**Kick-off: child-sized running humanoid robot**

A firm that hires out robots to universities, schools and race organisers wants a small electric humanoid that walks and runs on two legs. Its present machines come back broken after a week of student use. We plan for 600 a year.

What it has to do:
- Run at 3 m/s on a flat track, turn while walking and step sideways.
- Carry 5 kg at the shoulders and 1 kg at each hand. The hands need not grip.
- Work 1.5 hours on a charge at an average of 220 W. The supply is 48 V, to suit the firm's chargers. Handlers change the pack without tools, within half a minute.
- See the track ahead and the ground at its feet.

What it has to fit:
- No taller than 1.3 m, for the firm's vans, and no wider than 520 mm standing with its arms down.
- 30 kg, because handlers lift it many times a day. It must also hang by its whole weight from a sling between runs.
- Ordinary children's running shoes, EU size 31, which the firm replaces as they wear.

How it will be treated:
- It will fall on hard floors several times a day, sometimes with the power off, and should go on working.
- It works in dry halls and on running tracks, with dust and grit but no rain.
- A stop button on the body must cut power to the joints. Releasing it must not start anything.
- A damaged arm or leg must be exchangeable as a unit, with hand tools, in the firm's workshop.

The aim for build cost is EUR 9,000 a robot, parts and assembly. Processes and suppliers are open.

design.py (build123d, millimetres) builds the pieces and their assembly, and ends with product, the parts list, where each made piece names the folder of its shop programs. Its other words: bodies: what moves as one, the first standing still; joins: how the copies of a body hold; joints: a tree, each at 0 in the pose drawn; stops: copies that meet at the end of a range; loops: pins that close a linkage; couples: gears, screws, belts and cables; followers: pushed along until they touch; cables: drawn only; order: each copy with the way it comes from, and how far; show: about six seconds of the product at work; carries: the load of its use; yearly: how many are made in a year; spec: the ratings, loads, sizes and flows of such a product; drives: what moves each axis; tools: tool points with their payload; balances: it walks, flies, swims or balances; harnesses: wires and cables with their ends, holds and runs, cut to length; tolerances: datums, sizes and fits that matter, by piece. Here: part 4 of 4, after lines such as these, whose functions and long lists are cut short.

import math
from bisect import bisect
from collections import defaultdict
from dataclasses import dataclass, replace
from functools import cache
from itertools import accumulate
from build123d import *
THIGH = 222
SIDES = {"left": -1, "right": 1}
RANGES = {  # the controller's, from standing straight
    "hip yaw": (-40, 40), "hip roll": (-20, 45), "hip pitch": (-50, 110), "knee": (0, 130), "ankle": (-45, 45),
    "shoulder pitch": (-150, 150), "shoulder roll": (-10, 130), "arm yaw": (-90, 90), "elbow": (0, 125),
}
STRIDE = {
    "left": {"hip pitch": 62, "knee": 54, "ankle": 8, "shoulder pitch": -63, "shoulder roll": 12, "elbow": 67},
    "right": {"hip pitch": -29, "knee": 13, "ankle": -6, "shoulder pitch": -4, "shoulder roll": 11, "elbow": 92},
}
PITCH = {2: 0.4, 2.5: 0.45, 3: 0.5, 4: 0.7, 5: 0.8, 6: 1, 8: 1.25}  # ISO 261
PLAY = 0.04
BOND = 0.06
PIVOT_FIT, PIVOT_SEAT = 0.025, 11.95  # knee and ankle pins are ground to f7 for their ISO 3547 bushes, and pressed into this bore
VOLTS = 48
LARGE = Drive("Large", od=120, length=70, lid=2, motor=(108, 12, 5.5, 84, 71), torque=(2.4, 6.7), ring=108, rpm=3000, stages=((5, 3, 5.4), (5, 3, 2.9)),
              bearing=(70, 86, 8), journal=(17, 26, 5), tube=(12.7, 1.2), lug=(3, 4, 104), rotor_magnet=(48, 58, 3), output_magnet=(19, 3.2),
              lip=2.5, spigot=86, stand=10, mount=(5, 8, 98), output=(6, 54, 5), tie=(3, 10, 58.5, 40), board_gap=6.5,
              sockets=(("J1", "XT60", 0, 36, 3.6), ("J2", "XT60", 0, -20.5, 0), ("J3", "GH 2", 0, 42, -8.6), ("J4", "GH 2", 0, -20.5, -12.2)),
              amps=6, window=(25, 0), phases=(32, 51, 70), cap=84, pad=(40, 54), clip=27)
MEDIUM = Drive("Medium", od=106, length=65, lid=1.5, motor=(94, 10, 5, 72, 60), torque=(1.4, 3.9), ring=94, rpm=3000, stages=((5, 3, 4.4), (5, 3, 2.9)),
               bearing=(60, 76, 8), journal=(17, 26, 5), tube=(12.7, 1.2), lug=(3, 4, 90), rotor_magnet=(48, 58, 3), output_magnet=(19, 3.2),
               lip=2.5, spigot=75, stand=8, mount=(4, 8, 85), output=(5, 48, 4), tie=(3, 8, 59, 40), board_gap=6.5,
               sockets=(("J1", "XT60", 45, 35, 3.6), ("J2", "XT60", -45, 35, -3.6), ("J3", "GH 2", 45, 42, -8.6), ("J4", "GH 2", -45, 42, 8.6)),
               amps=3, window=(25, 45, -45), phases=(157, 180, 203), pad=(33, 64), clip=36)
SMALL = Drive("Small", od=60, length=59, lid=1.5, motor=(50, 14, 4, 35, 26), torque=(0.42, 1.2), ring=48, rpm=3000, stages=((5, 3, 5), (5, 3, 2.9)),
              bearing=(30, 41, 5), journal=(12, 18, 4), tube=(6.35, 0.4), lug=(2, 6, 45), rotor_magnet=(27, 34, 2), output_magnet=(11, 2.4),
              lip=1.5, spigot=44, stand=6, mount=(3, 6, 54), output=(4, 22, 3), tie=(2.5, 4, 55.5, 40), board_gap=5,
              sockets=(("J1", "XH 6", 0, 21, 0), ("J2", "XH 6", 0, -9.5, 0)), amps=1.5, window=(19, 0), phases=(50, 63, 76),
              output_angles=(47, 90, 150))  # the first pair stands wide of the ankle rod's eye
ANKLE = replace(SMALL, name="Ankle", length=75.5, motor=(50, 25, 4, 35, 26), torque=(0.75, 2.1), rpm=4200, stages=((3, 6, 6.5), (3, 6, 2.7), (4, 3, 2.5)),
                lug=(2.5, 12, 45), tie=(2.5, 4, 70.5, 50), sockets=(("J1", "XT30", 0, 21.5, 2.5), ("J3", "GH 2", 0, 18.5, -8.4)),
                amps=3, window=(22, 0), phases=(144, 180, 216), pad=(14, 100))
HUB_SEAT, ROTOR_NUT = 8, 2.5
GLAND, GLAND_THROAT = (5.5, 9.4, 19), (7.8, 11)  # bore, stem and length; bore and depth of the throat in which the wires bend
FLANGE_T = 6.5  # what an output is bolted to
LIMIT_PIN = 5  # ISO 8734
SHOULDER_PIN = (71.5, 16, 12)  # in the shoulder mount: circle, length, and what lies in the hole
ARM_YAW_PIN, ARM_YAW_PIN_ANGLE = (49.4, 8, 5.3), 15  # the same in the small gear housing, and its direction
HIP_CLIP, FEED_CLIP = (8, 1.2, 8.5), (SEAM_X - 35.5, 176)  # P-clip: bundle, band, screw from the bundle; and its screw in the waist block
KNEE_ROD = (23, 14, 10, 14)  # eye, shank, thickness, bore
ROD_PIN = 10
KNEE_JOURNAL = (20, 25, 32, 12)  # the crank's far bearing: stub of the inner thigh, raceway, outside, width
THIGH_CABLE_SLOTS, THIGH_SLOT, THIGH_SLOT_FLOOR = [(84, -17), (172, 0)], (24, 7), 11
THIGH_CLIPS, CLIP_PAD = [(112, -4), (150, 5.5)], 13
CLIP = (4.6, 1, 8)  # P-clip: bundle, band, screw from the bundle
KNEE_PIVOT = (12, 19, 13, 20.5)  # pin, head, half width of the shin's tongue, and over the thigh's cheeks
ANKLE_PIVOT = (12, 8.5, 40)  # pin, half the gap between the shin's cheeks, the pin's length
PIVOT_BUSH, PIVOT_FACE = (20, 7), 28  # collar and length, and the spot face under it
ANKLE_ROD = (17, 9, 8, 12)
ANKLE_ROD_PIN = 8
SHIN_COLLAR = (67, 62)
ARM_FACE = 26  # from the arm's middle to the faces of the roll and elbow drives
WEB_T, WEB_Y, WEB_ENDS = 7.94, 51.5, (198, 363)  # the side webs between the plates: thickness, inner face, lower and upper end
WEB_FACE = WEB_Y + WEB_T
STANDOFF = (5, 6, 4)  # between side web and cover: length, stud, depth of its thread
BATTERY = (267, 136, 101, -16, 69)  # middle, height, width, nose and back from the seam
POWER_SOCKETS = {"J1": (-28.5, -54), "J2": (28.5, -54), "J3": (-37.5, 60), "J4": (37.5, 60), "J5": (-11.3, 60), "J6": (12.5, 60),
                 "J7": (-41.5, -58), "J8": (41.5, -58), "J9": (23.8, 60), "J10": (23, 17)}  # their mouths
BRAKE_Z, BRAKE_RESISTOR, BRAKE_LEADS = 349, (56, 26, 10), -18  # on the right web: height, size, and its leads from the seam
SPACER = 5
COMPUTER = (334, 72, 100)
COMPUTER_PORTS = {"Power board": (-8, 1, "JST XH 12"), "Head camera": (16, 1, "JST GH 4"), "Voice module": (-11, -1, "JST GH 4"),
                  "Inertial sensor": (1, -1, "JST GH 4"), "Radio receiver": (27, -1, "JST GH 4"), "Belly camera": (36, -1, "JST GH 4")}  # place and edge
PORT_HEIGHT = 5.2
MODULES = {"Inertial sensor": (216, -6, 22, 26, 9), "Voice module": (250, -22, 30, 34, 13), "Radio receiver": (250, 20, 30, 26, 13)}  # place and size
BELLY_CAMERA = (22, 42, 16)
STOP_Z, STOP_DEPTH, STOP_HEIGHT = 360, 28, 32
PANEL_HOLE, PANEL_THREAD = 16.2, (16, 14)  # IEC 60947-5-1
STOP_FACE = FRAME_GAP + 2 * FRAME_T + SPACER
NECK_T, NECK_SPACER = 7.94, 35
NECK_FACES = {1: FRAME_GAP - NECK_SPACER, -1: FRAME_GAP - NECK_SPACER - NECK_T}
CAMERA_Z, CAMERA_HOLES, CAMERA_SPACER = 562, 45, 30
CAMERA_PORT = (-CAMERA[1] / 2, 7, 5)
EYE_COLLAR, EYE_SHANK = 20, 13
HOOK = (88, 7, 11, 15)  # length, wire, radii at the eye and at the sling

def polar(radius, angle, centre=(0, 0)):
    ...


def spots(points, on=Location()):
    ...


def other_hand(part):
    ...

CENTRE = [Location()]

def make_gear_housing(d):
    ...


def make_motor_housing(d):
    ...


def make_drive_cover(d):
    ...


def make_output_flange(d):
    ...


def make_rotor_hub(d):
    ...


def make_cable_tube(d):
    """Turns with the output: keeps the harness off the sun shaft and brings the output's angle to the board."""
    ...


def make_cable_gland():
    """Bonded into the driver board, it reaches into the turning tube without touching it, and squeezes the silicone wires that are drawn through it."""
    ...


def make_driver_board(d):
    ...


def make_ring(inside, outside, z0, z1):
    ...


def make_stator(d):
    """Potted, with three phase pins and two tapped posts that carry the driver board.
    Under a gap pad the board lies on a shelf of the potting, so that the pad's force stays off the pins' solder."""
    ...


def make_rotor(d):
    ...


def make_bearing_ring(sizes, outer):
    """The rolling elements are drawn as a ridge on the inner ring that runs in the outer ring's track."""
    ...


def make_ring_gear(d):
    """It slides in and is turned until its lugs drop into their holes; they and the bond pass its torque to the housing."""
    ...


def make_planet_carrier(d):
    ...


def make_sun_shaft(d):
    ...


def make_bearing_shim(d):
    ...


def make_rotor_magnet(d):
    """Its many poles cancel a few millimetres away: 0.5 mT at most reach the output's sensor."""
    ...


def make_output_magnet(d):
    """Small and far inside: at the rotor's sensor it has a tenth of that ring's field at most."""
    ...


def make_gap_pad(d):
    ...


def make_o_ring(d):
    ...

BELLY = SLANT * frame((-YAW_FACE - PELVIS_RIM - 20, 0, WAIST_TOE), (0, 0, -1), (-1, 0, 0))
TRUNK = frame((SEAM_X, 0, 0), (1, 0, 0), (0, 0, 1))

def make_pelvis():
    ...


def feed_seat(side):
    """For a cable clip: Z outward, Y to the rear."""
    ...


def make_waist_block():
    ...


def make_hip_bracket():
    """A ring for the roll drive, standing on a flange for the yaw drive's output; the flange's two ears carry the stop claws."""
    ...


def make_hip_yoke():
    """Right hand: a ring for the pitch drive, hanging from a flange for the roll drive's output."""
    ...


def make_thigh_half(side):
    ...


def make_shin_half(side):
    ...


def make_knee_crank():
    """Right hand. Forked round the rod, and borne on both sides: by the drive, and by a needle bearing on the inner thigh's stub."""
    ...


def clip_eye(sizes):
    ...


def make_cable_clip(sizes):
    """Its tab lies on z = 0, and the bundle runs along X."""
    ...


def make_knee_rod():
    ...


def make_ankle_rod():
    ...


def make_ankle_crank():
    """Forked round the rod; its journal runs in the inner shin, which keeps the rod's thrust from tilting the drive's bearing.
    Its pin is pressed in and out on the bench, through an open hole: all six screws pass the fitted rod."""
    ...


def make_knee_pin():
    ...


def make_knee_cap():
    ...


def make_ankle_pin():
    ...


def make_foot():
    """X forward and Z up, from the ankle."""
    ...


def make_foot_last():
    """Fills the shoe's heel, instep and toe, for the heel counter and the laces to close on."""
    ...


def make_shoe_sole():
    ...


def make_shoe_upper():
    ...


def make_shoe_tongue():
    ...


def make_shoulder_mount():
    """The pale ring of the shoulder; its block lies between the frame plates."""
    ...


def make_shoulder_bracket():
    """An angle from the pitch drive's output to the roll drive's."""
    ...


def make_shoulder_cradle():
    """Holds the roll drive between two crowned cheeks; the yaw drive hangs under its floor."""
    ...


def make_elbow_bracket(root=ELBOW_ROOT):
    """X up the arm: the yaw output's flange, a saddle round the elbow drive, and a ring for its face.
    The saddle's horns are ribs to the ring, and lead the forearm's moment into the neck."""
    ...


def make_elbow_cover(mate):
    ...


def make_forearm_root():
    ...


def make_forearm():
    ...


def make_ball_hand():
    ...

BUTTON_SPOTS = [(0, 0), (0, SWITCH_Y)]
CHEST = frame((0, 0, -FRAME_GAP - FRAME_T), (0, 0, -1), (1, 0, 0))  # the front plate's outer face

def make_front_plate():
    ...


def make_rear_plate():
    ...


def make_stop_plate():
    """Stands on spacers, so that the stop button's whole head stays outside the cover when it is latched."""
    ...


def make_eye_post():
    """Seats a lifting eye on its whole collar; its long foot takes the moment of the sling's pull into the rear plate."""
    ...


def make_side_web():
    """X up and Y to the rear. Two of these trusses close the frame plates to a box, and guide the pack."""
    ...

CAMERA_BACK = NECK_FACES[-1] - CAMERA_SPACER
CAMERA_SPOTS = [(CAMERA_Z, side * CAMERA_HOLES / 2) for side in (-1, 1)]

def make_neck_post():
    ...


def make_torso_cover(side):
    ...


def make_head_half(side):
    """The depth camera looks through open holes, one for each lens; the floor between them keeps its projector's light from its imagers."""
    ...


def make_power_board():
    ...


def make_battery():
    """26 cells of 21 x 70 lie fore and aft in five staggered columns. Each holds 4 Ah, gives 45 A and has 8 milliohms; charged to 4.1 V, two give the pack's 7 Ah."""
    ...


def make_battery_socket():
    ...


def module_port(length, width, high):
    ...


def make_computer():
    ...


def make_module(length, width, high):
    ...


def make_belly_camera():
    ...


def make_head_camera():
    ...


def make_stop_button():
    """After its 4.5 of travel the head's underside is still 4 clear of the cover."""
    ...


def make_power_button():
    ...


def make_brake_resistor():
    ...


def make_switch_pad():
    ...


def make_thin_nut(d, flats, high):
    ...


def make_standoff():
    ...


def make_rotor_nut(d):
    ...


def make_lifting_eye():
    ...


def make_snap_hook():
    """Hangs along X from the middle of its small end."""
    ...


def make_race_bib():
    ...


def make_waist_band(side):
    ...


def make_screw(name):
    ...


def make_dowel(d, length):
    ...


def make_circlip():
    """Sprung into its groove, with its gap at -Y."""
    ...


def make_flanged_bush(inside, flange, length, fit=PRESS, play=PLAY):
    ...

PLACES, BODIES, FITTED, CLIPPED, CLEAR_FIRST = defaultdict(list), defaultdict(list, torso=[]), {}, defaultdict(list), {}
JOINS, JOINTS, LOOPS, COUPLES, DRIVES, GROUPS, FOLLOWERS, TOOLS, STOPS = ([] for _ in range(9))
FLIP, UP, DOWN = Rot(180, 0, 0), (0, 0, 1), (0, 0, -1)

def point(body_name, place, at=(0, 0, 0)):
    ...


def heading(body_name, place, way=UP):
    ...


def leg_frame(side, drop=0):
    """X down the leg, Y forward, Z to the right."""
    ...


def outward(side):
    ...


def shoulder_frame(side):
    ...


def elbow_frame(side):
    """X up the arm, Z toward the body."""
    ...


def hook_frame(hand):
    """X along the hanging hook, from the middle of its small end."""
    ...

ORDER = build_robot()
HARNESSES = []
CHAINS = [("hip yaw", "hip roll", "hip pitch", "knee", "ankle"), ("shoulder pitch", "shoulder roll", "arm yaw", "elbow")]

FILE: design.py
FREE_LENGTHS = {
    "hip feed": [24, 30], "hip yaw loop": [38.5, 178, 84], "hip roll loop": [47, 155, 51], "hip pitch link": [25, 146, 25], "knee loop": [42, 85, 40, 120, 39],
    "hip feed CAN": [37, 30], "hip yaw loop CAN": [35, 62], "hip roll loop CAN": [35, 60], "hip pitch link CAN": [41, 41], "knee loop CAN": [44, 41],
    "arm feed": [58], "shoulder link": [9, 120, 90, 9], "upper arm link": [49], "elbow link": [11, 108], "computer feed": [100],
    "Stop button": [115], "Power button": [115], "Brake resistor": [80],
    "Head camera": [124, 43, 57], "Belly camera": [53, 78, 75], "Inertial sensor": [65], "Voice module": [26.2], "Radio receiver": [26.2],
}


def chain_amps(joint):
    """What goes into a joint's drive: its own current, and that of every drive behind it."""
    chain = next(chain for chain in CHAINS if joint in chain)
    return sum(FITTED[f"left {name}"].size.amps for name in chain[chain.index(joint):])


def harness(name, lengths, ends, way, after, **conductors):
    """way lists the points that the fitter leads it along, and its holds."""
    holds, lengths = {}, iter(lengths)
    run = ["a", next(lengths)]
    for stop in way:
        if isinstance(stop, dict):
            holds[f"h{len(holds) + 1}"] = stop
            run += [f"h{len(holds)}", next(lengths)]
        else:
            run.append(stop)
    HARNESSES.append({"name": name, "after": after, "ends": {key: {**end, "keyed": "label"} for key, end in zip("abcd", ends)}, "holds": holds, "runs": [{"via": [*run, "b"]}], **conductors})
    return HARNESSES[-1]["runs"][0]


def along(body_name, place, *points):
    return [point(body_name, place, at) for at in points]


def hold(body_name, place, at, way, **how):
    return {**how, "at": point(body_name, place, at), "along": heading(body_name, place, way)}


def power_pair(joint, size, plus="+48V", strands=1):
    """Pin 1 of an XT plug is its minus. Where several wires share a pole, they are twisted together into its solder cup."""
    return [[net, f"a.{pin}", f"b.{pin}", f"{size} {colour} silicone", chain_amps(joint) / strands]
            for _ in range(strands) for pin, net, colour in ((1, "GND", "black"), (2, plus, "red"))]


def can_pair(ends="ab", pin=1, bus=None):
    return [[f"{bus}_{net}>{net}" if bus else net, *(f"{end}.{k}" for end in ends), f"AWG28 {colour} silicone", 0.05]
            for k, (net, colour) in enumerate((("CANH", "yellow"), ("CANL", "green")), pin)]


def wire_limbs(hand):
    s = SIDES[hand]
    drives = {joint: FITTED[f"{hand} {joint}"] for joint in RANGES}

    def plug(joint, ref, **more):
        return {"board": drives[joint].board, "ref": ref, **more}

    def beside(joint, *points):
        """Points by radius, direction and height over the drive's board."""
        drive = drives[joint]
        return along(drive.body, drive.case, *((*polar(radius, angle), drive.size.z_cover + high) for radius, angle, high in points))

    def through(joint):
        """Through a hollow drive from its board. Silicone fixes the bundle in the grommet, so that no twist reaches the bend or the plug."""
        drive, d = drives[joint], drives[joint].size
        return [hold(drive.body, drive.case, (0, 0, d.z_board), DOWN, by="glue", on=drive.grommet), *beside(joint, (0, 0, -d.z_cover / 2), (0, 0, -d.z_cover - d.stand))]

    def can_plug(end):
        return {**end, "ref": f"J{int(end['ref'][1]) + (6 if end['board'] == 'Power board-1' else 2)}"}

    def bundled_link(name, ends, way, after, power, cover="braid", bus=None, branches=((), ()), dressed=""):
        """Both pairs in one bundle; CAN branches off to its own plugs at the first and the last hold. dressed names the plugs behind which it is bent by hand."""
        via = harness(f"{hand} {name}", FREE_LENGTHS[name], ends + [*map(can_plug, ends)], way, after, wires=power + can_pair("cd", bus=bus))["via"]
        (head, tail), stops = FREE_LENGTHS[f"{name} CAN"], ["a", *HARNESSES[-1]["holds"], "b"]
        bundle = [{"via": via[via.index(a):via.index(b) + 1], "cover": cover, "dressed": dressed in (a, b)} for a, b in zip(stops, stops[1:])]
        pairs = (["c", head, *branches[0], stops[1]], [stops[-2], tail, *branches[1][::-1], "d"])
        HARNESSES[-1]["runs"] = bundle + [{"via": pair, "cover": "twisted"} for pair in pairs]

    def arm_link(name, joint, ends, way, after, cover="twisted"):
        """Two contacts and two wires share each pole."""
        first = joint == CHAINS[1][0]
        poles = [("GND", "black"), (f"{hand.upper()}_ARM>+48V" if first else "+48V", "red")]
        wires = [[net, f"a.{pin}", f"b.{pin}", f"AWG24 {colour} silicone", chain_amps(joint) / 2] for pin, (net, colour) in enumerate(poles + poles[::-1], 1)]
        harness(f"{hand} {name}", FREE_LENGTHS[name], ends, way, after, wires=wires + can_pair(pin=5, bus=first and "ARM"))["cover"] = cover

    def gland(joint, way):
        drive = drives[joint]
        return hold(drive.body, drive.case, (0, 0, LARGE.z_cover + 1 - (GLAND_THROAT[1] + GLAND[2]) / 2), way, by=drive.grommet)

    # Each hip lead is clamped at both sides of its joint, so that no bend, twist or pull reaches a plug.
    one, other = ("J1", "J2")[::s]
    feed, yaw, roll = (CLIPPED[f"{hand} hip {name}"] for name in ("feed", "yaw loop", "roll loop"))
    bundled_link("hip feed", [{"board": "Power board-1", "ref": other, "after": "@front plate"}, plug("hip yaw", other)],
                 [*feed, *along("torso", feed_seat(s), (-s * 10, 9, 4.8), (-s * 18.6, 9.7, 8.5))],
                 drives["hip yaw"].board, power_pair("hip yaw", "AWG14", f"{hand.upper()}_LEG>+48V"), bus="LEG", dressed="b")
    bundled_link("hip yaw loop", [plug("hip yaw", one), plug("hip roll", one)], [*beside("hip yaw", (58, s * 48, 1), (61.5, s * 47, -8)), *yaw],
                 drives["hip pitch"].group[0], power_pair("hip roll", "AWG14"), dressed="a")
    bundled_link("hip roll loop", [plug("hip roll", other), plug("hip pitch", "J1")], roll, drives["hip pitch"].group[0], power_pair("hip pitch", "AWG14"),
                 branches=[[], beside("hip pitch", (65, 4 * s - 4, -1))])
    way = [gland("hip pitch", DOWN), *through("hip pitch")[1:], *through("knee")[:0:-1], {**gland("knee", UP), "after": drives["knee"].grommet}]
    bundled_link("hip pitch link", [plug("hip pitch", "J2"), plug("knee", "J2", after=drives["knee"].grommet, fitted_in_place=True)],
                 way, drives["hip pitch"].grommet, power_pair("knee", "AWG18", strands=2), "twisted",
                 branches=[beside(joint, (12, -125, 4), (5, -90, 4), (2, -60, 0)) for joint in ("hip pitch", "knee")])

    thigh, hip = f"{hand} thigh", leg_frame(s)
    (x0, y0), (x1, y1) = THIGH_CABLE_SLOTS
    way = [hold(thigh, drives["knee"].case, (LARGE.od / 2 + CLIP[0] / 2 + 0.2, 0, 36), DOWN, by="tape", on=drives["knee"].shell), *along(thigh, hip, (x0 - 14, y0 - 1, s * 32), (x0 - 2, y0, s * 19)),
           *(hold(thigh, hip, (x, y - CLIP[2], s * (CLIP_PAD - clip_eye(CLIP)[2])), (1, 0, 0), by=f"Cable clip-{k}") for k, (x, y) in enumerate(THIGH_CLIPS, s + 2)),
           *along(thigh, hip, (x1, y1, s * 18), (x1 + 16, y1, s * 27), (THIGH - 12, 0, s * 29), (THIGH, 0, s * 32)),
           hold(f"{hand} shin", drives["ankle"].case, (SHIN_COLLAR[0] / 2 + CLIP[0] / 2 + 0.2, 0, 38), UP, by="tape", on=f"{hand.title()} shin outer-1")]
    bundled_link("knee loop", [plug("knee", "J1"), plug("ankle", "J1", fitted_in_place=True)], way, f"@{hand} lower leg", power_pair("ankle", "AWG20", "OUTLET>+48V"))

    shoulder, centre = f"{hand} shoulder", shoulder_frame(s)
    angle, outside, bracket = centre * outward(s), ARM_FACE + SMALL.stand + FLANGE_T, f"Shoulder bracket-{(s + 3) // 2}"
    arm_link("arm feed", "shoulder pitch", [{"board": "Power board-1", "ref": "J3" if s < 0 else "J4"}, plug("shoulder pitch", "J1")],
             along("torso", Location(), (-21, s * 38, 342)), f"@{hand} arm")
    way = [*through("shoulder pitch"), *along(shoulder, angle, (4, -42.5, 0), (16, -42, 0), (27, -41.5, 0), (36, -35, 0)),
           hold(shoulder, angle, (outside + 1.7, -21, 0), (0.2, 1, 0), tie=bracket),
           *along(shoulder, angle, (outside + 7, -9, 0), (outside + 3, -1, 0)), *through("shoulder roll")[::-1]]
    arm_link("shoulder link", "shoulder roll", [plug("shoulder pitch", "J2"), plug("shoulder roll", "J2", fitted_in_place=True)], way, drives["shoulder roll"].bolted)
    arm_link("upper arm link", "arm yaw", [plug("shoulder roll", "J1"), plug("arm yaw", "J1")],
             along(f"{hand} upper arm", centre, (-32, 0, -37), (-39, 0, -47), (-34, 0, -55)), drives["shoulder roll"].bolted, cover="braid")
    arm_link("elbow link", "elbow", [plug("arm yaw", "J2", fitted_in_place=True), plug("elbow", "J1")],
             [*through("arm yaw"), *along(f"{hand} elbow housing", elbow_frame(s), (41, 0, -1), (36, 0, -10), (36, 0, -21))], drives["elbow"].group[0])


def wire_torso():
    deck, chest, edge = TRUNK * CHEST * Pos(COMPUTER[0], 0, SPACER), TRUNK * CHEST, COMPUTER[1] / 2

    def socket(copy, kind, place, at, way):
        return {"on": copy, "by": kind, "at": point("torso", place, at), "out": heading("torso", place, way), "row": heading("torso", place, (0, 1, 0))}

    def port(name):
        y, way, kind = COMPUTER_PORTS[name]
        return socket("Computer-1", kind, deck, (way * edge, y, PORT_HEIGHT), (way, 0, 0))

    def lead(name, end, way, after, signals=("D-", "D+")):
        cores = [[net, str(pin), str(pin), colour, amps] for pin, (net, colour, amps) in
                 enumerate([("+5V", "red", 0.6), (signals[0], "white", 0.02), (signals[1], "green", 0.02), ("GND", "black", 0.6)], 1)]
        harness(f"{name.lower()} lead", FREE_LENGTHS[name], [port(name), end], way, after,
                cables=[{"kind": "4x0.08 screened cable", "d": 2.6, "from": "a", "to": "b", "cores": cores}])

    nets = [("+12V", "AWG22 red", 2.4), ("GND", "AWG22 black", 2.4), *((f"{bus}_CAN{line}", f"AWG26 {colour}", 0.05)
            for bus, colours in (("LEG", ("yellow", "green")), ("ARM", ("white", "blue"))) for line, colour in zip("HL", colours)),
            *((net, f"AWG26 {colour}", 0.01) for net, colour in
              (("RAIL1", "grey"), ("RAIL2", "violet"), ("START", "pink"), ("ENABLE2", "brown"), ("RUN1", "orange"), ("ENABLE1", "brown")))]
    y = COMPUTER_PORTS["Power board"][0]
    harness("computer feed", FREE_LENGTHS["computer feed"], [{"board": "Power board-1", "ref": "J5"}, port("Power board")],
            along("torso", chest, (375, y, -14), (391, y, -2)), "Computer-1",
            wires=[[net, f"a.{pin}", f"b.{pin}", f"{kind} silicone", amps] for pin, (net, kind, amps) in enumerate(nets, 1)])["cover"] = "twisted"
    for name, ref, (_, y), nets in zip(("Stop button", "Power button"), ("J6", "J9"), BUTTON_SPOTS, (("ENABLE1", "RUN1", "ENABLE2", "RUN2"), ("FEED", "ON"))):
        lugs = {**socket(f"{name}-1", "solder", TRUNK, (STOP_Z, y, STOP_FACE - STOP_DEPTH), DOWN), "pitch": 3.5}
        harness(name.lower(), FREE_LENGTHS[name], [{"board": "Power board-1", "ref": ref}, lugs],
                along("torso", TRUNK, (355, -POWER_SOCKETS[ref][0], -28), (380, y * 0.6 - 8, -14)), "@rear plate",
                wires=[[net, f"a.{pin}", f"b.{pin}", "AWG24 orange silicone", 0.01] for pin, net in enumerate(nets, 1)])["cover"] = "twisted"
    _, width, high = BRAKE_RESISTOR
    leads = {**socket("Brake resistor-1", "lead", TRUNK, (BRAKE_Z - width / 2, -WEB_FACE - high / 2, BRAKE_LEADS), (-1, 0, 0)), "pitch": 3}
    harness("brake resistor", FREE_LENGTHS["Brake resistor"], [{"board": "Power board-1", "ref": "J10"}, leads],
            along("torso", TRUNK, (BATTERY[0] + POWER_SOCKETS["J10"][1] + 3, -WEB_FACE + WEB_T / 2, -24)), "Brake resistor-1",
            wires=[[net, f"a.{pin}", f"b.{pin}", "AWG18 white silicone", 4] for pin, net in enumerate(("DUMP", "BRAKE"), 1)])["cover"] = "twisted"

    for name, (z, y, *size) in MODULES.items():
        end = socket(f"{name}-1", "JST GH 4", chest * Pos(z, y), module_port(*size), (1, 0, 0))
        lead(name, end, [], f"{name}-1", ("D-", "D+") if name == "Voice module" else ("TX>RX", "RX>TX"))
    taped = [hold("torso", chest, at, way, by="tape", on="Front plate-1") for at, way in (((245, 40, 1.5), (-1, 0, 0)), ((176, 19, 1.5), (-1, 0, 0)))]
    lead("Belly camera", socket("Belly camera-1", "JST GH 4", BELLY, module_port(*BELLY_CAMERA), (1, 0, 0)), taped, "@front plate")
    tied = [hold("torso", TRUNK, (z, -7, NECK_FACES[-1] - 1.5), (1, 0, 0), tie="Neck post-1") for z in (469, 510)]
    lead("Head camera", socket("Head camera-1", "JST GH 4", TRUNK * Pos(CAMERA_Z, 0, CAMERA_BACK) * FLIP, CAMERA_PORT, (-1, 0, 0)),
         [*along("torso", chest, (390, 14, -3)), *along("torso", TRUNK, (432, -9, -7)), *tied], "@rear plate")


for limb_side in SIDES:
    wire_limbs(limb_side)
wire_torso()


# ---------------------------------------------------------------- the run
def figure(**angles):
    """Joint values from angles that count from standing straight: (left, right) for each joint named."""
    return {f"{hand} {joint.replace('_', ' ')}": angle - STRIDE[hand].get(joint.replace("_", " "), 0)
            for joint, pair in angles.items() for hand, angle in zip(SIDES, pair)}


def running_step(way):
    passing = dict(hip_pitch=(30, 38), knee=(52, 115), ankle=(22, -15), shoulder_pitch=(-30, -30), elbow=(82, 82))
    reaching = {joint.replace(" ", "_"): (STRIDE["right"][joint], angle) for joint, angle in STRIDE["left"].items() if joint != "shoulder roll"}
    return [{"move": figure(**{joint: pair[::way] for joint, pair in phase.items()}), "seconds": 0.4} for phase in (passing, reaching)]


SHOW = [
    *running_step(1), *running_step(-1), *running_step(1), *running_step(-1),
    {"move": figure(shoulder_pitch=(130, 130), shoulder_roll=(35, 35), elbow=(25, 25), hip_yaw=(15, 0), hip_roll=(15, 0)), "seconds": 1.2},
    {"move": figure(arm_yaw=(-50, -50), shoulder_roll=(60, 60), elbow=(75, 75)), "seconds": 0.6},
    {"move": {f"{hand} {joint}": 0 for hand in SIDES for joint in RANGES}, "seconds": 1.2},
]

SLING = [(146, 40, 210), (166, 14, 95), (160, 0, 64), (143, -10, 100), (116, -52, 220)]
SLING_ENDS = [["torso", point("torso", hook_frame(hand), (HOOK[0] - HOOK[2] - 4, 0, 0)), heading("torso", hook_frame(hand), (way, 0, 0))]
              for hand, way in (("right", 1), ("left", -1))]

AL7075, AL6061, A356 = "aluminium 7075-T6", "aluminium 6061-T6", "aluminium A356"  # the castings are heat treated to T6 before machining
GEAR_STEEL, BUSH = "case-hardened steel", "steel-backed bronze with PTFE"
SILVER, BLACK, SLATE, GREY = "anodised aluminium", "#141518 anodised", "#2c3038 anodised", "#62666f anodised"
PALE, CHARCOAL = "#dcd6dc paint", "#2a272d plastic"


def copies(piece, shape):
    return [place * shape for place in PLACES[piece]]


def made(folder, material, finish):
    return {"folder": folder, "material": material, "finish": finish}


def bought(name, material, finish, grams, **more):
    return {"bought": name, "material": material, "finish": finish, "grams": grams, **more}


def inside_threads(places, d, z0, z1):
    return [{"male": False, "d": d, "pitch": PITCH[d], "from": [p.position.X, p.position.Y, z0], "to": [p.position.X, p.position.Y, z1]} for p in places]


def carrier_threads(d):
    return inside_threads(d.output_holes, d.output[0], d.lip + 2, d.z_gears + 1.5)


def panel_thread(male, end):
    return [{"male": male, "d": PANEL_THREAD[0], "pitch": 1, "from": [0, 0, 0], "to": [0, 0, end]}]


def rotor_thread(d, male):
    z = d.z_nut * male
    return [{"male": male, "d": d.journal[0] - 1, "pitch": 0.75, "from": [0, 0, z + ROTOR_NUT + 0.4 * male], "to": [0, 0, z - male]}]


if __name__ == "__main__":
    assembly = Compound(children=[
        *copies("Pelvis", make_pelvis()),  # Pelvis
        *copies("Waist block", make_waist_block()),  # Waist block
        *copies("Front plate", make_front_plate()),  # Front plate
        *copies("Rear plate", make_rear_plate()),  # Rear plate
        *copies("Stop plate", make_stop_plate()),  # Stop plate
        *copies("Eye post", make_eye_post()),  # Eye post
        *copies("Side web", make_side_web()),  # Side web
        *copies("Neck post", make_neck_post()),  # Neck post
        *copies("Chest cover", make_torso_cover(-1)),  # Chest cover
        *copies("Back cover", make_torso_cover(1)),  # Back cover
        *copies("Face", make_head_half(-1)),  # Face
        *copies("Skull", make_head_half(1)),  # Skull
        *copies("Power board", make_power_board()),  # Power board
        *copies("Hip bracket", make_hip_bracket()),  # Hip bracket
        *copies("Left hip yoke", other_hand(make_hip_yoke())),  # Left hip yoke
        *copies("Left thigh outer", other_hand(make_thigh_half(1))),  # Left thigh outer
        *copies("Left thigh inner", other_hand(make_thigh_half(-1))),  # Left thigh inner
        *copies("Left shin outer", other_hand(make_shin_half(1))),  # Left shin outer
        *copies("Left shin inner", other_hand(make_shin_half(-1))),  # Left shin inner
        *copies("Left knee crank", other_hand(make_knee_crank())),  # Left knee crank
        *copies("Right hip yoke", make_hip_yoke()),  # Right hip yoke
        *copies("Right thigh outer", make_thigh_half(1)),  # Right thigh outer
        *copies("Right thigh inner", make_thigh_half(-1)),  # Right thigh inner
        *copies("Right shin outer", make_shin_half(1)),  # Right shin outer
        *copies("Right shin inner", make_shin_half(-1)),  # Right shin inner
        *copies("Right knee crank", make_knee_crank()),  # Right knee crank
        *copies("Knee rod", make_knee_rod()),  # Knee rod
        *copies("Ankle crank", make_ankle_crank()),  # Ankle crank
        *copies("Ankle rod", make_ankle_rod()),  # Ankle rod
        *copies("Foot", make_foot()),  # Foot
        *copies("Foot last", make_foot_last()),  # Foot last
        *copies("Knee pin", make_knee_pin()),  # Knee pin
        *copies("Knee cap", make_knee_cap()),  # Knee cap
        *copies("Ankle pin", make_ankle_pin()),  # Ankle pin
        *copies("Shoulder mount", make_shoulder_mount()),  # Shoulder mount
        *copies("Shoulder bracket", make_shoulder_bracket()),  # Shoulder bracket
        *copies("Shoulder cradle", make_shoulder_cradle()),  # Shoulder cradle
        *copies("Elbow bracket", make_elbow_bracket()),  # Elbow bracket
        *copies("Elbow cover A", make_elbow_cover(mate="B")),  # Elbow cover A
        *copies("Elbow cover B", other_hand(make_elbow_cover(mate="A"))),  # Elbow cover B
        *copies("Forearm root", make_forearm_root()),  # Forearm root
        *copies("Forearm", make_forearm()),  # Forearm
        *copies("Ball hand", make_ball_hand()),  # Ball hand
        *copies("Large gear housing", make_gear_housing(LARGE)),  # Large gear housing
        *copies("Large motor housing", make_motor_housing(LARGE)),  # Large motor housing
        *copies("Large drive cover", make_drive_cover(LARGE)),  # Large drive cover
        *copies("Large output flange", make_output_flange(LARGE)),  # Large output flange
        *copies("Large rotor hub", make_rotor_hub(LARGE)),  # Large rotor hub
        *copies("Large cable tube", make_cable_tube(LARGE)),  # Large cable tube
        *copies("Large driver board", make_driver_board(LARGE)),  # Large driver board
        *copies("Knee driver board", make_driver_board(LARGE)),  # Knee driver board
        *copies("Large stator", make_stator(LARGE)),  # Large stator
        *copies("Large rotor", make_rotor(LARGE)),  # Large rotor
        *copies("Large output bearing outer", make_bearing_ring(LARGE.bearing, True)),  # Large output bearing outer
        *copies("Large output bearing inner", make_bearing_ring(LARGE.bearing, False)),  # Large output bearing inner
        *copies("Large ring gear", make_ring_gear(LARGE)),  # Large ring gear
        *copies("Large planet carrier", make_planet_carrier(LARGE)),  # Large planet carrier
        *copies("Large sun shaft", make_sun_shaft(LARGE)),  # Large sun shaft
        *copies("Large O-ring", make_o_ring(LARGE)),  # Large O-ring
        *copies("Large bearing shim", make_bearing_shim(LARGE)),  # Large bearing shim
        *copies("Large gap pad", make_gap_pad(LARGE)),  # Large gap pad
        *copies("Large rotor bearing outer", make_bearing_ring(LARGE.journal, True)),  # Large rotor bearing outer
        *copies("Large rotor bearing inner", make_bearing_ring(LARGE.journal, False)),  # Large rotor bearing inner
        *copies("Large rotor magnet", make_rotor_magnet(LARGE)),  # Large rotor magnet
        *copies("Large output magnet", make_output_magnet(LARGE)),  # Large output magnet
        *copies("Large rotor nut", make_rotor_nut(LARGE)),  # Large rotor nut
        *copies("Cable gland", make_cable_gland()),  # Cable gland
        *copies("Medium gear housing", make_gear_housing(MEDIUM)),  # Medium gear housing
        *copies("Medium motor housing", make_motor_housing(MEDIUM)),  # Medium motor housing
        *copies("Hip yaw gear housing", make_gear_housing(MEDIUM)),  # Hip yaw gear housing
        *copies("Hip yaw motor housing", make_motor_housing(MEDIUM)),  # Hip yaw motor housing
        *copies("Medium drive cover", make_drive_cover(MEDIUM)),  # Medium drive cover
        *copies("Hip yaw drive cover", make_drive_cover(MEDIUM)),  # Hip yaw drive cover
        *copies("Medium output flange", make_output_flange(MEDIUM)),  # Medium output flange
        *copies("Medium rotor hub", make_rotor_hub(MEDIUM)),  # Medium rotor hub
        *copies("Medium cable tube", make_cable_tube(MEDIUM)),  # Medium cable tube
        *copies("Medium driver board", make_driver_board(MEDIUM)),  # Medium driver board
        *copies("Medium stator", make_stator(MEDIUM)),  # Medium stator
        *copies("Medium rotor", make_rotor(MEDIUM)),  # Medium rotor
        *copies("Medium output bearing outer", make_bearing_ring(MEDIUM.bearing, True)),  # Medium output bearing outer
        *copies("Medium output bearing inner", make_bearing_ring(MEDIUM.bearing, False)),  # Medium output bearing inner
        *copies("Medium ring gear", make_ring_gear(MEDIUM)),  # Medium ring gear
        *copies("Medium planet carrier", make_planet_carrier(MEDIUM)),  # Medium planet carrier
        *copies("Medium sun shaft", make_sun_shaft(MEDIUM)),  # Medium sun shaft
        *copies("Medium O-ring", make_o_ring(MEDIUM)),  # Medium O-ring
        *copies("Medium bearing shim", make_bearing_shim(MEDIUM)),  # Medium bearing shim
        *copies("Medium gap pad", make_gap_pad(MEDIUM)),  # Medium gap pad
        *copies("Small gear housing", make_gear_housing(SMALL)),  # Small gear housing
        *copies("Small motor housing", make_motor_housing(SMALL)),  # Small motor housing
        *copies("Small drive cover", make_drive_cover(SMALL)),  # Small drive cover
        *copies("Small output flange", make_output_flange(SMALL)),  # Small output flange
        *copies("Small rotor hub", make_rotor_hub(SMALL)),  # Small rotor hub
        *copies("Small cable tube", make_cable_tube(SMALL)),  # Small cable tube
        *copies("Small driver board", make_driver_board(SMALL)),  # Small driver board
        *copies("Small stator", make_stator(SMALL)),  # Small stator
        *copies("Small rotor", make_rotor(SMALL)),  # Small rotor
        *copies("Small output bearing outer", make_bearing_ring(SMALL.bearing, True)),  # Small output bearing outer
        *copies("Small output bearing inner", make_bearing_ring(SMALL.bearing, False)),  # Small output bearing inner
        *copies("Small ring gear", make_ring_gear(SMALL)),  # Small ring gear
        *copies("Small planet carrier", make_planet_carrier(SMALL)),  # Small planet carrier
        *copies("Small sun shaft", make_sun_shaft(SMALL)),  # Small sun shaft
        *copies("Ankle gear housing", make_gear_housing(ANKLE)),  # Ankle gear housing
        *copies("Ankle motor housing", make_motor_housing(ANKLE)),  # Ankle motor housing
        *copies("Ankle drive cover", make_drive_cover(ANKLE)),  # Ankle drive cover
        *copies("Ankle rotor hub", make_rotor_hub(ANKLE)),  # Ankle rotor hub
        *copies("Ankle cable tube", make_cable_tube(ANKLE)),  # Ankle cable tube
        *copies("Ankle driver board", make_driver_board(ANKLE)),  # Ankle driver board
        *copies("Ankle stator", make_stator(ANKLE)),  # Ankle stator
        *copies("Ankle rotor", make_rotor(ANKLE)),  # Ankle rotor
        *copies("Ankle ring gear", make_ring_gear(ANKLE)),  # Ankle ring gear
        *copies("Ankle planet carrier", make_planet_carrier(ANKLE)),  # Ankle planet carrier
        *copies("Ankle sun shaft", make_sun_shaft(ANKLE)),  # Ankle sun shaft
        *copies("Ankle gap pad", make_gap_pad(ANKLE)),  # Ankle gap pad
        *copies("Small O-ring", make_o_ring(SMALL)),  # Small O-ring
        *copies("Small bearing shim", make_bearing_shim(SMALL)),  # Small bearing shim
        *copies("Small rotor bearing outer", make_bearing_ring(SMALL.journal, True)),  # Small rotor bearing outer
        *copies("Small rotor bearing inner", make_bearing_ring(SMALL.journal, False)),  # Small rotor bearing inner
        *copies("Small rotor magnet", make_rotor_magnet(SMALL)),  # Small rotor magnet
        *copies("Small output magnet", make_output_magnet(SMALL)),  # Small output magnet
        *copies("Small rotor nut", make_rotor_nut(SMALL)),  # Small rotor nut
        *copies("Small grommet", make_flanged_bush(SMALL.grommet, SMALL.grommet + 3.6, 3, -BOND)),  # Small grommet
        *copies("Large cable bush", make_flanged_bush(LARGE.cable_way - 2, 18, 17, -BOND)),  # Large cable bush
        *copies("Small cable bush", make_flanged_bush(SMALL.cable_way - 2, 13, 7, -BOND)),  # Small cable bush
        *copies("Cable clip", make_cable_clip(CLIP)),  # Cable clip
        *copies("Hip cable clip", make_cable_clip(HIP_CLIP)),  # Hip cable clip
        *copies("Rod bearing", make_ring(ROD_PIN + 0.03, KNEE_ROD[3], -KNEE_ROD[2] / 2, KNEE_ROD[2] / 2)),  # Rod bearing
        *copies("Ankle rod bearing", make_ring(ANKLE_ROD_PIN + 0.03, ANKLE_ROD[3], -ANKLE_ROD[2] / 2, ANKLE_ROD[2] / 2)),  # Ankle rod bearing
        *copies("Crank bearing", make_ring(KNEE_JOURNAL[1] + 0.03, KNEE_JOURNAL[2], 0, KNEE_JOURNAL[3])),  # Crank bearing
        *copies("Crank raceway", make_ring(*KNEE_JOURNAL[:2], 0, KNEE_JOURNAL[3] + 0.5)),  # Crank raceway
        *copies("Knee bush", make_flanged_bush(KNEE_PIVOT[0], *PIVOT_BUSH, play=PLAY - PIVOT_FIT)),  # Knee bush
        *copies("Ankle bush", make_flanged_bush(ANKLE_PIVOT[0], *PIVOT_BUSH, play=PLAY - PIVOT_FIT)),  # Ankle bush
        *copies("Ankle circlip", make_circlip()),  # Ankle circlip
        *copies("Shoe sole", make_shoe_sole()),  # Shoe sole

        *copies("Shoe upper", make_shoe_upper()),  # Shoe upper
        *copies("Shoe tongue", make_shoe_tongue()),  # Shoe tongue
        *copies("Battery", make_battery()),  # Battery
        *copies("Battery socket", make_battery_socket()),  # Battery socket
        *copies("Computer", make_computer()),  # Computer
        *copies("Head camera", make_head_camera()),  # Head camera
        *copies("Belly camera", make_belly_camera()),  # Belly camera
        *copies("Inertial sensor", make_module(*MODULES["Inertial sensor"][2:])),  # Inertial sensor
        *copies("Voice module", make_module(*MODULES["Voice module"][2:])),  # Voice module
        *copies("Radio receiver", make_module(*MODULES["Radio receiver"][2:])),  # Radio receiver
        *copies("Stop button", make_stop_button()),  # Stop button
        *copies("Power button", make_power_button()),  # Power button
        *copies("Panel nut", make_thin_nut(PANEL_THREAD[0], 19, 3)),  # Panel nut
        *copies("Brake resistor", make_brake_resistor()),  # Brake resistor
        *copies("Switch gap pad", make_switch_pad()),  # Switch gap pad
        *copies("Lifting eye", make_lifting_eye()),  # Lifting eye
        *copies("Snap hook", make_snap_hook()),  # Snap hook
        *copies("Neck spacer", make_ring(4.3, 10, 0, NECK_SPACER)),  # Neck spacer
        *copies("Board spacer", make_ring(3.2, 6, 0, SPACER)),  # Board spacer
        *copies("Camera spacer", make_ring(3.2, 6, 0, CAMERA_SPACER)),  # Camera spacer
        *copies("Cover standoff", make_standoff()),  # Cover standoff
        *copies("Race bib", make_race_bib()),  # Race bib
        *copies("Left waist band", make_waist_band(-1)),  # Left waist band
        *copies("Right waist band", make_waist_band(1)),  # Right waist band
        *copies("Dowel 4x12", make_dowel(4, 12)),  # Dowel 4x12
        *copies("Dowel 3x8", make_dowel(3, 8)),  # Dowel 3x8
        *copies("Dowel 4x8", make_dowel(4, 8)),  # Dowel 4x8
        *copies("Dowel 5x8", make_dowel(LIMIT_PIN, ARM_YAW_PIN[1])),  # Dowel 5x8
        *copies("Dowel 5x16", make_dowel(LIMIT_PIN, SHOULDER_PIN[1])),  # Dowel 5x16
        *copies("Dowel 8x16", make_dowel(8, 16)),  # Dowel 8x16
        *copies("Dowel 8x20", make_dowel(8, 20)),  # Dowel 8x20
        *copies("Dowel 10x24", make_dowel(10, 24)),  # Dowel 10x24
        *copies("Cap screw M2x6", make_screw("ISO4762 M2x6")),  # Cap screw M2x6
        *copies("Cap screw M2.5x40", make_screw("ISO4762 M2.5x40")),  # Cap screw M2.5x40
        *copies("Cap screw M2.5x50", make_screw("ISO4762 M2.5x50")),  # Cap screw M2.5x50
        *copies("Cap screw M3x5", make_screw("ISO4762 M3x5")),  # Cap screw M3x5
        *copies("Cap screw M3x6", make_screw("ISO4762 M3x6")),  # Cap screw M3x6
        *copies("Cap screw M3x8", make_screw("ISO4762 M3x8")),  # Cap screw M3x8
        *copies("Cap screw M3x10", make_screw("ISO4762 M3x10")),  # Cap screw M3x10
        *copies("Cap screw M3x16", make_screw("ISO4762 M3x16")),  # Cap screw M3x16
        *copies("Cap screw M3x40", make_screw("ISO4762 M3x40")),  # Cap screw M3x40
        *copies("Cap screw M3x45", make_screw("ISO4762 M3x45")),  # Cap screw M3x45
        *copies("Cap screw M4x12", make_screw("ISO4762 M4x12")),  # Cap screw M4x12
        *copies("Cap screw M4x16", make_screw("ISO4762 M4x16")),  # Cap screw M4x16
        *copies("Cap screw M4x20", make_screw("ISO4762 M4x20")),  # Cap screw M4x20
        *copies("Cap screw M4x45", make_screw("ISO4762 M4x45")),  # Cap screw M4x45
        *copies("Cap screw M5x12", make_screw("ISO4762 M5x12")),  # Cap screw M5x12
        *copies("Cap screw M5x25", make_screw("ISO4762 M5x25")),  # Cap screw M5x25
        *copies("Cap screw M6x16", make_screw("ISO4762 M6x16")),  # Cap screw M6x16
        *copies("Cap screw M6x25", make_screw("ISO4762 M6x25")),  # Cap screw M6x25
        *copies("Button screw M3x10", make_screw("ISO7380 M3x10")),  # Button screw M3x10
        *copies("Button screw M3x12", make_screw("ISO7380 M3x12")),  # Button screw M3x12
        *copies("Button screw M4x8", make_screw("ISO7380 M4x8")),  # Button screw M4x8
        *copies("Button screw M4x12", make_screw("ISO7380 M4x12")),  # Button screw M4x12
        *copies("Button screw M5x12", make_screw("ISO7380 M5x12")),  # Button screw M5x12
        *copies("Button screw M6x12", make_screw("ISO7380 M6x12")),  # Button screw M6x12
        *copies("Countersunk screw M4x10", make_screw("ISO10642 M4x10")),  # Countersunk screw M4x10
    ])

product = {
    "name": "Running humanoid, 1.18 m",
    "yearly": 600,
    "pieces": {
        "Pelvis": made("pelvis", AL7075, SILVER),
        "Waist block": made("waist_block", AL6061, BLACK),
        "Front plate": made("front_plate", AL6061, SILVER),
        "Rear plate": made("rear_plate", AL6061, SILVER),
        "Stop plate": made("stop_plate", AL6061, SILVER),
        "Eye post": made("eye_post", AL7075, BLACK),
        "Side web": made("side_web", AL6061, SILVER),
        "Neck post": made("neck_post", AL6061, SILVER),
        "Chest cover": made("chest_cover", "PC-ABS", CHARCOAL),
        "Back cover": made("back_cover", "PC-ABS", CHARCOAL),
        "Face": made("face", "PC-ABS", "#0d0e11 plastic"),
        "Skull": made("skull", "PC-ABS", "#1b1c21 plastic"),
        "Power board": made("power_board", "FR4", "green"),
        "Hip bracket": made("hip_bracket", AL7075, SILVER),
        "Left hip yoke": made("left_hip_yoke", AL7075, SILVER),
        "Left thigh outer": made("left_thigh_outer", A356, PALE),
        "Left thigh inner": made("left_thigh_inner", A356, PALE),
        "Left shin outer": made("left_shin_outer", A356, PALE),
        "Left shin inner": made("left_shin_inner", A356, PALE),
        "Left knee crank": made("left_knee_crank", AL7075, SILVER),
        "Right hip yoke": made("right_hip_yoke", AL7075, SILVER),
        "Right thigh outer": made("right_thigh_outer", A356, PALE),
        "Right thigh inner": made("right_thigh_inner", A356, PALE),
        "Right shin outer": made("right_shin_outer", A356, PALE),
        "Right shin inner": made("right_shin_inner", A356, PALE),
        "Right knee crank": made("right_knee_crank", AL7075, SILVER),
        "Knee rod": made("knee_rod", AL7075, SILVER),
        "Ankle crank": made("ankle_crank", AL7075, SILVER),
        "Ankle rod": made("ankle_rod", AL7075, SILVER),
        "Foot": made("foot", AL7075, SILVER),
        "Foot last": made("foot_last", "foam", "black foam"),
        "Knee pin": made("knee_pin", "alloy steel 42CrMo4", "blackened steel"),
        "Knee cap": made("knee_cap", AL7075, BLACK),
        "Ankle pin": made("ankle_pin", "alloy steel 42CrMo4", "blackened steel"),
        "Shoulder mount": made("shoulder_mount", AL6061, PALE),
        "Shoulder bracket": made("shoulder_bracket", AL7075, SILVER),
        "Shoulder cradle": made("shoulder_cradle", AL6061, PALE),
        "Elbow bracket": made("elbow_bracket", AL7075, SILVER),
        "Elbow cover A": made("elbow_cover_a", "PC-ABS", "#e4e1e6 plastic"),
        "Elbow cover B": made("elbow_cover_b", "PC-ABS", "#e4e1e6 plastic"),
        "Forearm root": made("forearm_root", A356, PALE),
        "Forearm": made("forearm", AL6061, PALE),
        "Ball hand": made("ball_hand", "rubber EPDM", "black rubber"),
        "Large gear housing": made("large_gear_housing", AL7075, BLACK),
        "Large motor housing": made("large_motor_housing", AL7075, BLACK),
        "Large drive cover": made("large_drive_cover", AL7075, BLACK),
        "Large output flange": made("large_output_flange", AL7075, SILVER),
        "Large rotor hub": made("large_rotor_hub", AL7075, "aluminium"),
        "Large cable tube": made("large_cable_tube", "stainless steel 304", "stainless steel"),
        "Large driver board": made("large_driver_board", "FR4", "black"),
        "Knee driver board": made("knee_driver_board", "FR4", "black"),
        "Large stator": bought("frameless torque motor 108 x 12, bore 71, 2.4 N m, 48 V", "laminated silicon steel and copper, potted", "copper", 445, threads=inside_threads(LARGE.posts, 2, LARGE.z_board, LARGE.z_board - 5.5)),
        "Large rotor": bought("frameless torque motor 108 x 12, bore 71, 2.4 N m, 48 V", "steel ring with neodymium magnets", "nickel", 165),
        "Large output bearing outer": bought("crossed roller bearing 70 x 86 x 8, sealed, 9.8 kN", "bearing steel", "ground steel", 53),
        "Large output bearing inner": bought("crossed roller bearing 70 x 86 x 8, sealed, 9.8 kN", "bearing steel", "ground steel", 47),
        "Large ring gear": bought("hollow planetary reducer set 108, two stages, 25:1", GEAR_STEEL, "blackened steel", 120),
        "Large planet carrier": bought("hollow planetary reducer set 108, two stages, 25:1", GEAR_STEEL, "steel", 330, threads=carrier_threads(LARGE)),
        "Large sun shaft": bought("hollow planetary reducer set 108, two stages, 25:1", GEAR_STEEL, "ground steel", 32, threads=rotor_thread(LARGE, True)),
        "Large O-ring": {"bought": "ORING 106.4x1"},
        "Large bearing shim": bought("shim ring 82 x 85.4, 0.30 to 0.45 in steps of 0.02", "spring steel", "steel", 1.1),
        "Large gap pad": bought("self-adhesive thermal gap pad 41 x 8 x 4 on radius 44, 6 W/mK", "silicone", "grey rubber", 3.9),
        "Large rotor bearing outer": bought("ball bearing 6803-2RS 17 x 26 x 5", "bearing steel", "ground steel", 5),
        "Large rotor bearing inner": bought("ball bearing 6803-2RS 17 x 26 x 5", "bearing steel", "ground steel", 3),
        "Large rotor magnet": bought("axial 28-pole encoder ring magnet 58 x 48 x 3", "neodymium", "nickel", 18.7),
        "Large output magnet": bought("diametric encoder ring magnet 19 x 12.6 x 3.2", "neodymium", "nickel", 3.8),
        "Large rotor nut": bought("thin nut M16 x 0.75", "stainless steel 316", "stainless steel", 2.2, threads=rotor_thread(LARGE, False)),
        "Cable gland": made("cable_gland", "PA6", "black plastic"),
        "Medium gear housing": made("medium_gear_housing", AL7075, BLACK),
        "Medium motor housing": made("medium_motor_housing", AL7075, BLACK),
        "Hip yaw gear housing": made("medium_gear_housing", AL7075, SILVER),
        "Hip yaw motor housing": made("medium_motor_housing", AL7075, GREY),
        "Medium drive cover": made("medium_drive_cover", AL7075, BLACK),
        "Hip yaw drive cover": made("medium_drive_cover", AL7075, SILVER),
        "Medium output flange": made("medium_output_flange", AL7075, SILVER),
        "Medium rotor hub": made("medium_rotor_hub", AL7075, "aluminium"),
        "Medium cable tube": made("medium_cable_tube", "stainless steel 304", "stainless steel"),
        "Medium driver board": made("medium_driver_board", "FR4", "black"),
        "Medium stator": bought("frameless torque motor 94 x 10, bore 60, 1.4 N m, 48 V", "laminated silicon steel and copper, potted", "copper", 285, threads=inside_threads(MEDIUM.posts, 2, MEDIUM.z_board, MEDIUM.z_board - 5.5)),
        "Medium rotor": bought("frameless torque motor 94 x 10, bore 60, 1.4 N m, 48 V", "steel ring with neodymium magnets", "nickel", 110),
        "Medium output bearing outer": bought("crossed roller bearing 60 x 76 x 8, sealed, 8.7 kN", "bearing steel", "ground steel", 48),
        "Medium output bearing inner": bought("crossed roller bearing 60 x 76 x 8, sealed, 8.7 kN", "bearing steel", "ground steel", 42),
        "Medium ring gear": bought("hollow planetary reducer set 94, two stages, 25:1", GEAR_STEEL, "blackened steel", 95),
        "Medium planet carrier": bought("hollow planetary reducer set 94, two stages, 25:1", GEAR_STEEL, "steel", 240, threads=carrier_threads(MEDIUM)),
        "Medium sun shaft": bought("hollow planetary reducer set 94, two stages, 25:1", GEAR_STEEL, "ground steel", 29, threads=rotor_thread(MEDIUM, True)),
        "Medium O-ring": {"bought": "ORING 92.4x1"},
        "Medium bearing shim": bought("shim ring 72 x 75.4, 0.30 to 0.45 in steps of 0.02", "spring steel", "steel", 1),
        "Medium gap pad": bought("self-adhesive thermal gap pad 41 x 8 x 4 on radius 37, 6 W/mK", "silicone", "grey rubber", 3.9),
        "Small gear housing": made("small_gear_housing", AL7075, SLATE),
        "Small motor housing": made("small_motor_housing", AL7075, SLATE),
        "Small drive cover": made("small_drive_cover", AL7075, BLACK),
        "Small output flange": made("small_output_flange", AL7075, SILVER),
        "Small rotor hub": made("small_rotor_hub", AL7075, "aluminium"),
        "Small cable tube": made("small_cable_tube", "stainless steel 304", "stainless steel"),
        "Small driver board": made("small_driver_board", "FR4", "black"),
        "Small stator": bought("frameless torque motor 50 x 14, bore 26, 0.42 N m, 48 V", "laminated silicon steel and copper, potted", "copper", 105, threads=inside_threads(SMALL.posts, 2, SMALL.z_board, SMALL.z_board - 5.5)),
        "Small rotor": bought("frameless torque motor 50 x 14, bore 26, 0.42 N m, 48 V", "steel ring with neodymium magnets", "nickel", 45),
        "Small output bearing outer": bought("crossed roller bearing 30 x 41 x 5, sealed, 2.8 kN", "bearing steel", "ground steel", 11),
        "Small output bearing inner": bought("crossed roller bearing 30 x 41 x 5, sealed, 2.8 kN", "bearing steel", "ground steel", 9),
        "Small ring gear": bought("hollow planetary reducer set 48, two stages, 25:1", GEAR_STEEL, "blackened steel", 29),
        "Small planet carrier": bought("hollow planetary reducer set 48, two stages, 25:1", GEAR_STEEL, "steel", 62, threads=carrier_threads(SMALL)),
        "Small sun shaft": bought("hollow planetary reducer set 48, two stages, 25:1", GEAR_STEEL, "ground steel", 20, threads=rotor_thread(SMALL, True)),
        "Ankle gear housing": made("ankle_gear_housing", AL7075, SLATE),
        "Ankle motor housing": made("ankle_motor_housing", AL7075, SLATE),
        "Ankle drive cover": made("ankle_drive_cover", AL7075, BLACK),
        "Ankle rotor hub": made("ankle_rotor_hub", AL7075, "aluminium"),
        "Ankle cable tube": made("ankle_cable_tube", "stainless steel 304", "stainless steel"),
        "Ankle driver board": made("ankle_driver_board", "FR4", "black"),
        "Ankle stator": bought("frameless torque motor 50 x 25, bore 26, 0.75 N m, 48 V, 4200 rpm", "laminated silicon steel and copper, potted", "copper", 172, threads=inside_threads(ANKLE.posts, 2, ANKLE.z_board, ANKLE.z_board - 5.5)),
        "Ankle rotor": bought("frameless torque motor 50 x 25, bore 26, 0.75 N m, 48 V, 4200 rpm", "steel ring with neodymium magnets", "nickel", 73),
        "Ankle ring gear": bought("hollow planetary reducer set 48, three stages, 36:1", GEAR_STEEL, "blackened steel", 42),
        "Ankle planet carrier": bought("hollow planetary reducer set 48, three stages, 36:1", GEAR_STEEL, "steel", 112, threads=carrier_threads(ANKLE)),
        "Ankle sun shaft": bought("hollow planetary reducer set 48, three stages, 36:1", GEAR_STEEL, "ground steel", 25, threads=rotor_thread(ANKLE, True)),
        "Ankle gap pad": bought("self-adhesive thermal gap pad 29 x 5 x 4, 6 W/mK", "silicone", "grey rubber", 1.6),
        "Small O-ring": {"bought": "ORING 46.4x1"},
        "Small bearing shim": bought("shim ring 37 x 40.4, 0.30 to 0.45 in steps of 0.02", "spring steel", "steel", 0.5),
        "Small rotor bearing outer": bought("ball bearing 6701-2RS 12 x 18 x 4", "bearing steel", "ground steel", 2),
        "Small rotor bearing inner": bought("ball bearing 6701-2RS 12 x 18 x 4", "bearing steel", "ground steel", 1.2),
        "Small rotor magnet": bought("axial 20-pole encoder ring magnet 34 x 27 x 2", "neodymium", "nickel", 5),
        "Small output magnet": bought("diametric encoder ring magnet 11 x 6.3 x 2.4", "neodymium", "nickel", 1.1),
        "Small rotor nut": bought("thin nut M11 x 0.75", "stainless steel 316", "stainless steel", 1.5, threads=rotor_thread(SMALL, False)),
        "Small grommet": bought("nylon cable bush 5 x 7 x 3, with collar", "PA6", "black plastic", 0.1),
        "Large cable bush": bought("nylon cable bush 12 x 14 x 17, with collar", "PA6", "black plastic", 0.9),
        "Small cable bush": bought("nylon cable bush 8 x 10 x 7, with collar", "PA6", "black plastic", 0.3),
        "Cable clip": bought("P-clip for 4.6 mm, M3", "PA6", "black plastic", 0.4),
        "Hip cable clip": bought("P-clip for 8 mm, M3", "PA6", "black plastic", 0.5),
        "Rod bearing": bought("full-complement needle bush HN1010", "bearing steel", "steel", 4.1),
        "Ankle rod bearing": bought("full-complement needle bush HN0808", "bearing steel", "steel", 3),
        "Crank bearing": bought("drawn cup needle bush HK2512, 15 kN", "bearing steel", "steel", 20),
        "Crank raceway": bought("hardened and ground sleeve IR 20 x 25 x 12.5", "bearing steel", "ground steel", 16.5),
        "Knee bush": bought("PTFE-lined collar bush ISO 3547 12070", BUSH, "bronze", 3.2),
        "Ankle bush": bought("PTFE-lined collar bush ISO 3547 12070", BUSH, "bronze", 3.2),
        "Ankle circlip": bought("shaft circlip DIN 471 12 x 1, groove 11.5 x 1.1", "spring steel", "blackened spring steel", 0.5),
        "Shoe sole": bought("child's running shoe, size 31", "foam", "#eceaee foam", 95),
        "Shoe upper": bought("child's running shoe, size 31", "fabric", "#16224e fabric", 55),
        "Shoe tongue": bought("child's running shoe, size 31", "foam", "#232c78 fabric", 12),
        "Battery": bought("quick-change lithium-ion battery pack 48 V 7 Ah, 13S2P of tabless power cells, 60 A, 100 A for a second, with protection board and thermistor", "PC-ABS V0 case, 21700 cells", "#d8d4d8 plastic", 2100),
        "Battery socket": bought("blind-mate battery connector 60 V 60 A, two poles, board mount", "PA6-GF30 V0", "#d9b23a plastic", 12),
        "Computer": bought("single-board computer 100 x 72, eight cores, 6 TOPS, 12 V 18 W, with heat sink and fan", "FR4, aluminium", "#1f5a38 plastic", 127),
        "Head camera": bought("stereo depth camera 66 x 20 x 25, 50 mm base, USB 5 V 3 W", "aluminium", "black paint", 55, threads=inside_threads(spots((0, y) for _, y in CAMERA_SPOTS), 3, 0, 8)),
        "Belly camera": bought("short-range depth camera 42 x 22 x 16, USB 5 V 2 W", "aluminium", "black paint", 35),
        "Inertial sensor": bought("nine-axis inertial sensor, serial, 5 V 0.4 W", "aluminium", "#a02820 paint", 11),
        "Voice module": bought("voice module with microphone and 2 W speaker, USB 5 V", "ABS", "black plastic", 16),
        "Radio receiver": bought("2.4 GHz remote control receiver with built-in aerial, serial, 5 V 0.3 W", "ABS", "#33363c plastic", 6),
        "Stop button": bought("emergency stop button 16 mm, 30 mm head, twist release, 2 NC, gilded, 60 V 1 A", "PA6", "#c0281e plastic", 18, threads=panel_thread(True, -PANEL_THREAD[1])),
        "Power button": bought("latching push button switch 16 mm, 18 mm head, 1 NO, 60 V 1 A", "PA6", "black plastic", 9, threads=panel_thread(True, -PANEL_THREAD[1])),
        "Panel nut": bought("panel nut M16 x 1", "brass", "nickel", 3, threads=panel_thread(False, 3)),
        "Brake resistor": bought("aluminium-cased wirewound braking resistor 2.2 ohm, 50 W, 500 J a pulse, with leads", "aluminium", "aluminium", 36),
        "Switch gap pad": bought("self-adhesive thermal gap pad 38 x 25 x 5.5, extra soft, 3 W/mK", "silicone", "grey rubber", 15),
        "Lifting eye": bought("eye bolt DIN 580 M8 with snap hook 95 x 7", "stainless steel 304", "stainless steel", 48, threads=[{"male": True, "d": 8, "pitch": PITCH[8], "from": [0, 0, 0], "to": [0, 0, -EYE_SHANK]}]),
        "Snap hook": bought("eye bolt DIN 580 M8 with snap hook 95 x 7", "aluminium", "aluminium", 26),
        "Neck spacer": bought("aluminium spacer 10 x 4.3 x 35, plain", "aluminium", "aluminium", 6),
        "Board spacer": bought("aluminium spacer M3 x 5, plain", "aluminium", "aluminium", 0.3),
        "Camera spacer": bought("aluminium spacer M3 x 30, plain", "aluminium", "aluminium", 1.6),
        "Cover standoff": bought("male-female hexagon standoff M3 x 5 + 6", "brass", "brass", 1.2, threads=[
            *inside_threads(CENTRE, 3, STANDOFF[0], STANDOFF[0] - STANDOFF[2]), {"male": True, "d": 3, "pitch": PITCH[3], "from": [0, 0, 0], "to": [0, 0, -STANDOFF[1]]}]),
        "Race bib": bought("self-adhesive race bib 160 x 140", "fabric", "#efe2ee fabric", 3),
        "Left waist band": bought("self-adhesive loop tape 45 x 125, left side", "fabric", "#08080a fabric", 3),
        "Right waist band": bought("self-adhesive loop tape 45 x 125, right side", "fabric", "#08080a fabric", 3),
        "Dowel 4x12": {"bought": "ISO2338 4x12"},
        "Dowel 3x8": bought("hardened and ground dowel pin ISO 8734 3 x 8", "hardened steel", "ground steel", 0.4),
        "Dowel 4x8": bought("hardened and ground dowel pin ISO 8734 4 x 8", "hardened steel", "ground steel", 0.8),
        "Dowel 5x8": bought("hardened and ground dowel pin ISO 8734 5 x 8", "hardened steel", "ground steel", 1.2),
        "Dowel 5x16": bought("hardened and ground dowel pin ISO 8734 5 x 16", "hardened steel", "ground steel", 2.4),
        "Dowel 8x16": bought("hardened and ground dowel pin ISO 8734 8 x 16", "hardened steel", "ground steel", 6.3),
        "Dowel 8x20": bought("hardened and ground dowel pin ISO 8734 8 x 20", "hardened steel", "ground steel", 7.8),
        "Dowel 10x24": bought("hardened and ground dowel pin ISO 8734 10 x 24", "hardened steel", "ground steel", 14.7),
        "Cap screw M2x6": {"bought": "ISO4762 M2x6"},
        "Cap screw M2.5x40": {"bought": "ISO4762 M2.5x40"},
        "Cap screw M2.5x50": {"bought": "ISO4762 M2.5x50"},
        "Cap screw M3x5": {"bought": "ISO4762 M3x5"},
        "Cap screw M3x6": {"bought": "ISO4762 M3x6"},
        "Cap screw M3x8": {"bought": "ISO4762 M3x8"},
        "Cap screw M3x10": {"bought": "ISO4762 M3x10"},
        "Cap screw M3x16": {"bought": "ISO4762 M3x16"},
        "Cap screw M3x40": {"bought": "ISO4762 M3x40"},
        "Cap screw M3x45": {"bought": "ISO4762 M3x45"},
        "Cap screw M4x12": {"bought": "ISO4762 M4x12"},
        "Cap screw M4x16": {"bought": "ISO4762 M4x16"},
        "Cap screw M4x20": {"bought": "ISO4762 M4x20"},
        "Cap screw M4x45": {"bought": "ISO4762 M4x45"},
        "Cap screw M5x12": {"bought": "ISO4762 M5x12"},
        "Cap screw M5x25": {"bought": "ISO4762 M5x25"},
        "Cap screw M6x16": {"bought": "ISO4762 M6x16"},
        "Cap screw M6x25": {"bought": "ISO4762 M6x25"},
        "Button screw M3x10": {"bought": "ISO7380 M3x10"},
        "Button screw M3x12": {"bought": "ISO7380 M3x12"},
        "Button screw M4x8": {"bought": "ISO7380 M4x8"},
        "Button screw M4x12": {"bought": "ISO7380 M4x12"},
        "Button screw M5x12": {"bought": "ISO7380 M5x12"},
        "Button screw M6x12": {"bought": "ISO7380 M6x12"},
        "Countersunk screw M4x10": {"bought": "ISO10642 M4x10"},
    },
    "bodies": dict(BODIES),
    "joins": JOINS,
    "joints": JOINTS,
    "stops": STOPS,
    "loops": LOOPS,
    "couples": COUPLES,
    "drives": DRIVES,
    "tools": TOOLS,
    "followers": FOLLOWERS,
    "balances": True,
    "carries": [{"on": ["Shoulder mount-1", "Shoulder mount-2"], "newtons": 50}],
    # The seats of pins and bushes are finished in line, with the halves dowelled and screwed together; from then on these stay a pair.
    "tolerances": {"together": [[f"{hand.title()} {link} outer", f"{hand.title()} {link} inner"] for hand in SIDES for link in ("thigh", "shin")]},
    "harnesses": HARNESSES,
    # Rails. Battery: 48 V, 53.3 V when full, 7 Ah, 0.06 ohm, 60 A fuse on the power board. Two switches in series feed all 18 drives; the computer enables each (J5)
    # through one of the stop button's contacts (J6), and they close only on its start pulse, which it gives when the remote asks for it.
    # Braking: the pack takes it; from 56.8 V a chopper leads up to 26 A into the brake resistor, 6.3 A slow fuse, J10, XT30 and AWG18.
    # Each leg: 48 V, 21 A, 25 A slow fuse, J1 or J2, XT60 and AWG14 to hip yaw, hip roll and hip pitch, two AWG18 a pole to the knee, then a 10 A slow fuse on the knee's board, XT30 and AWG20 to the ankle.
    # Both legs share one CAN bus (J7, J8). A push-off draws up to 60 A for a tenth of a second, which the slow fuses pass; the controller holds the pack under 90 A.
    # Each arm: 48 V, 6 A, 6.3 A slow fuse, J3 or J4, two contacts and two AWG24 a pole to shoulder pitch, shoulder roll, arm yaw and elbow; both arms share the other bus.
    # Each motor is soldered to the driver board in its own drive, which also carries its two encoders and makes their 3.3 V. No joint has a brake.
    # When the 48 V is cut, each driver board shorts its motor through its three lower transistors, which a capacitor keeps switched on.
    # Computer and its fan: 12 V, 3 A from a converter behind a 1 A slow fuse, J5; the power button (J9) turns it on, and off with all else.
    # Cameras, inertial sensor, voice module and radio: 5 V from the computer, each by its own lead.
    "cables": [{"d": 10, "finish": "#c8321e fabric", "through": [SLING_ENDS[0], *(["torso", point("torso", Pos(*p))] for p in SLING), SLING_ENDS[1]]}],
    "order": GROUPS + ORDER,
    "show": SHOW,
    "spec": {"grams": 30000, "volts": VOLTS, "watts": 220, "run_hours": 1.5},
}
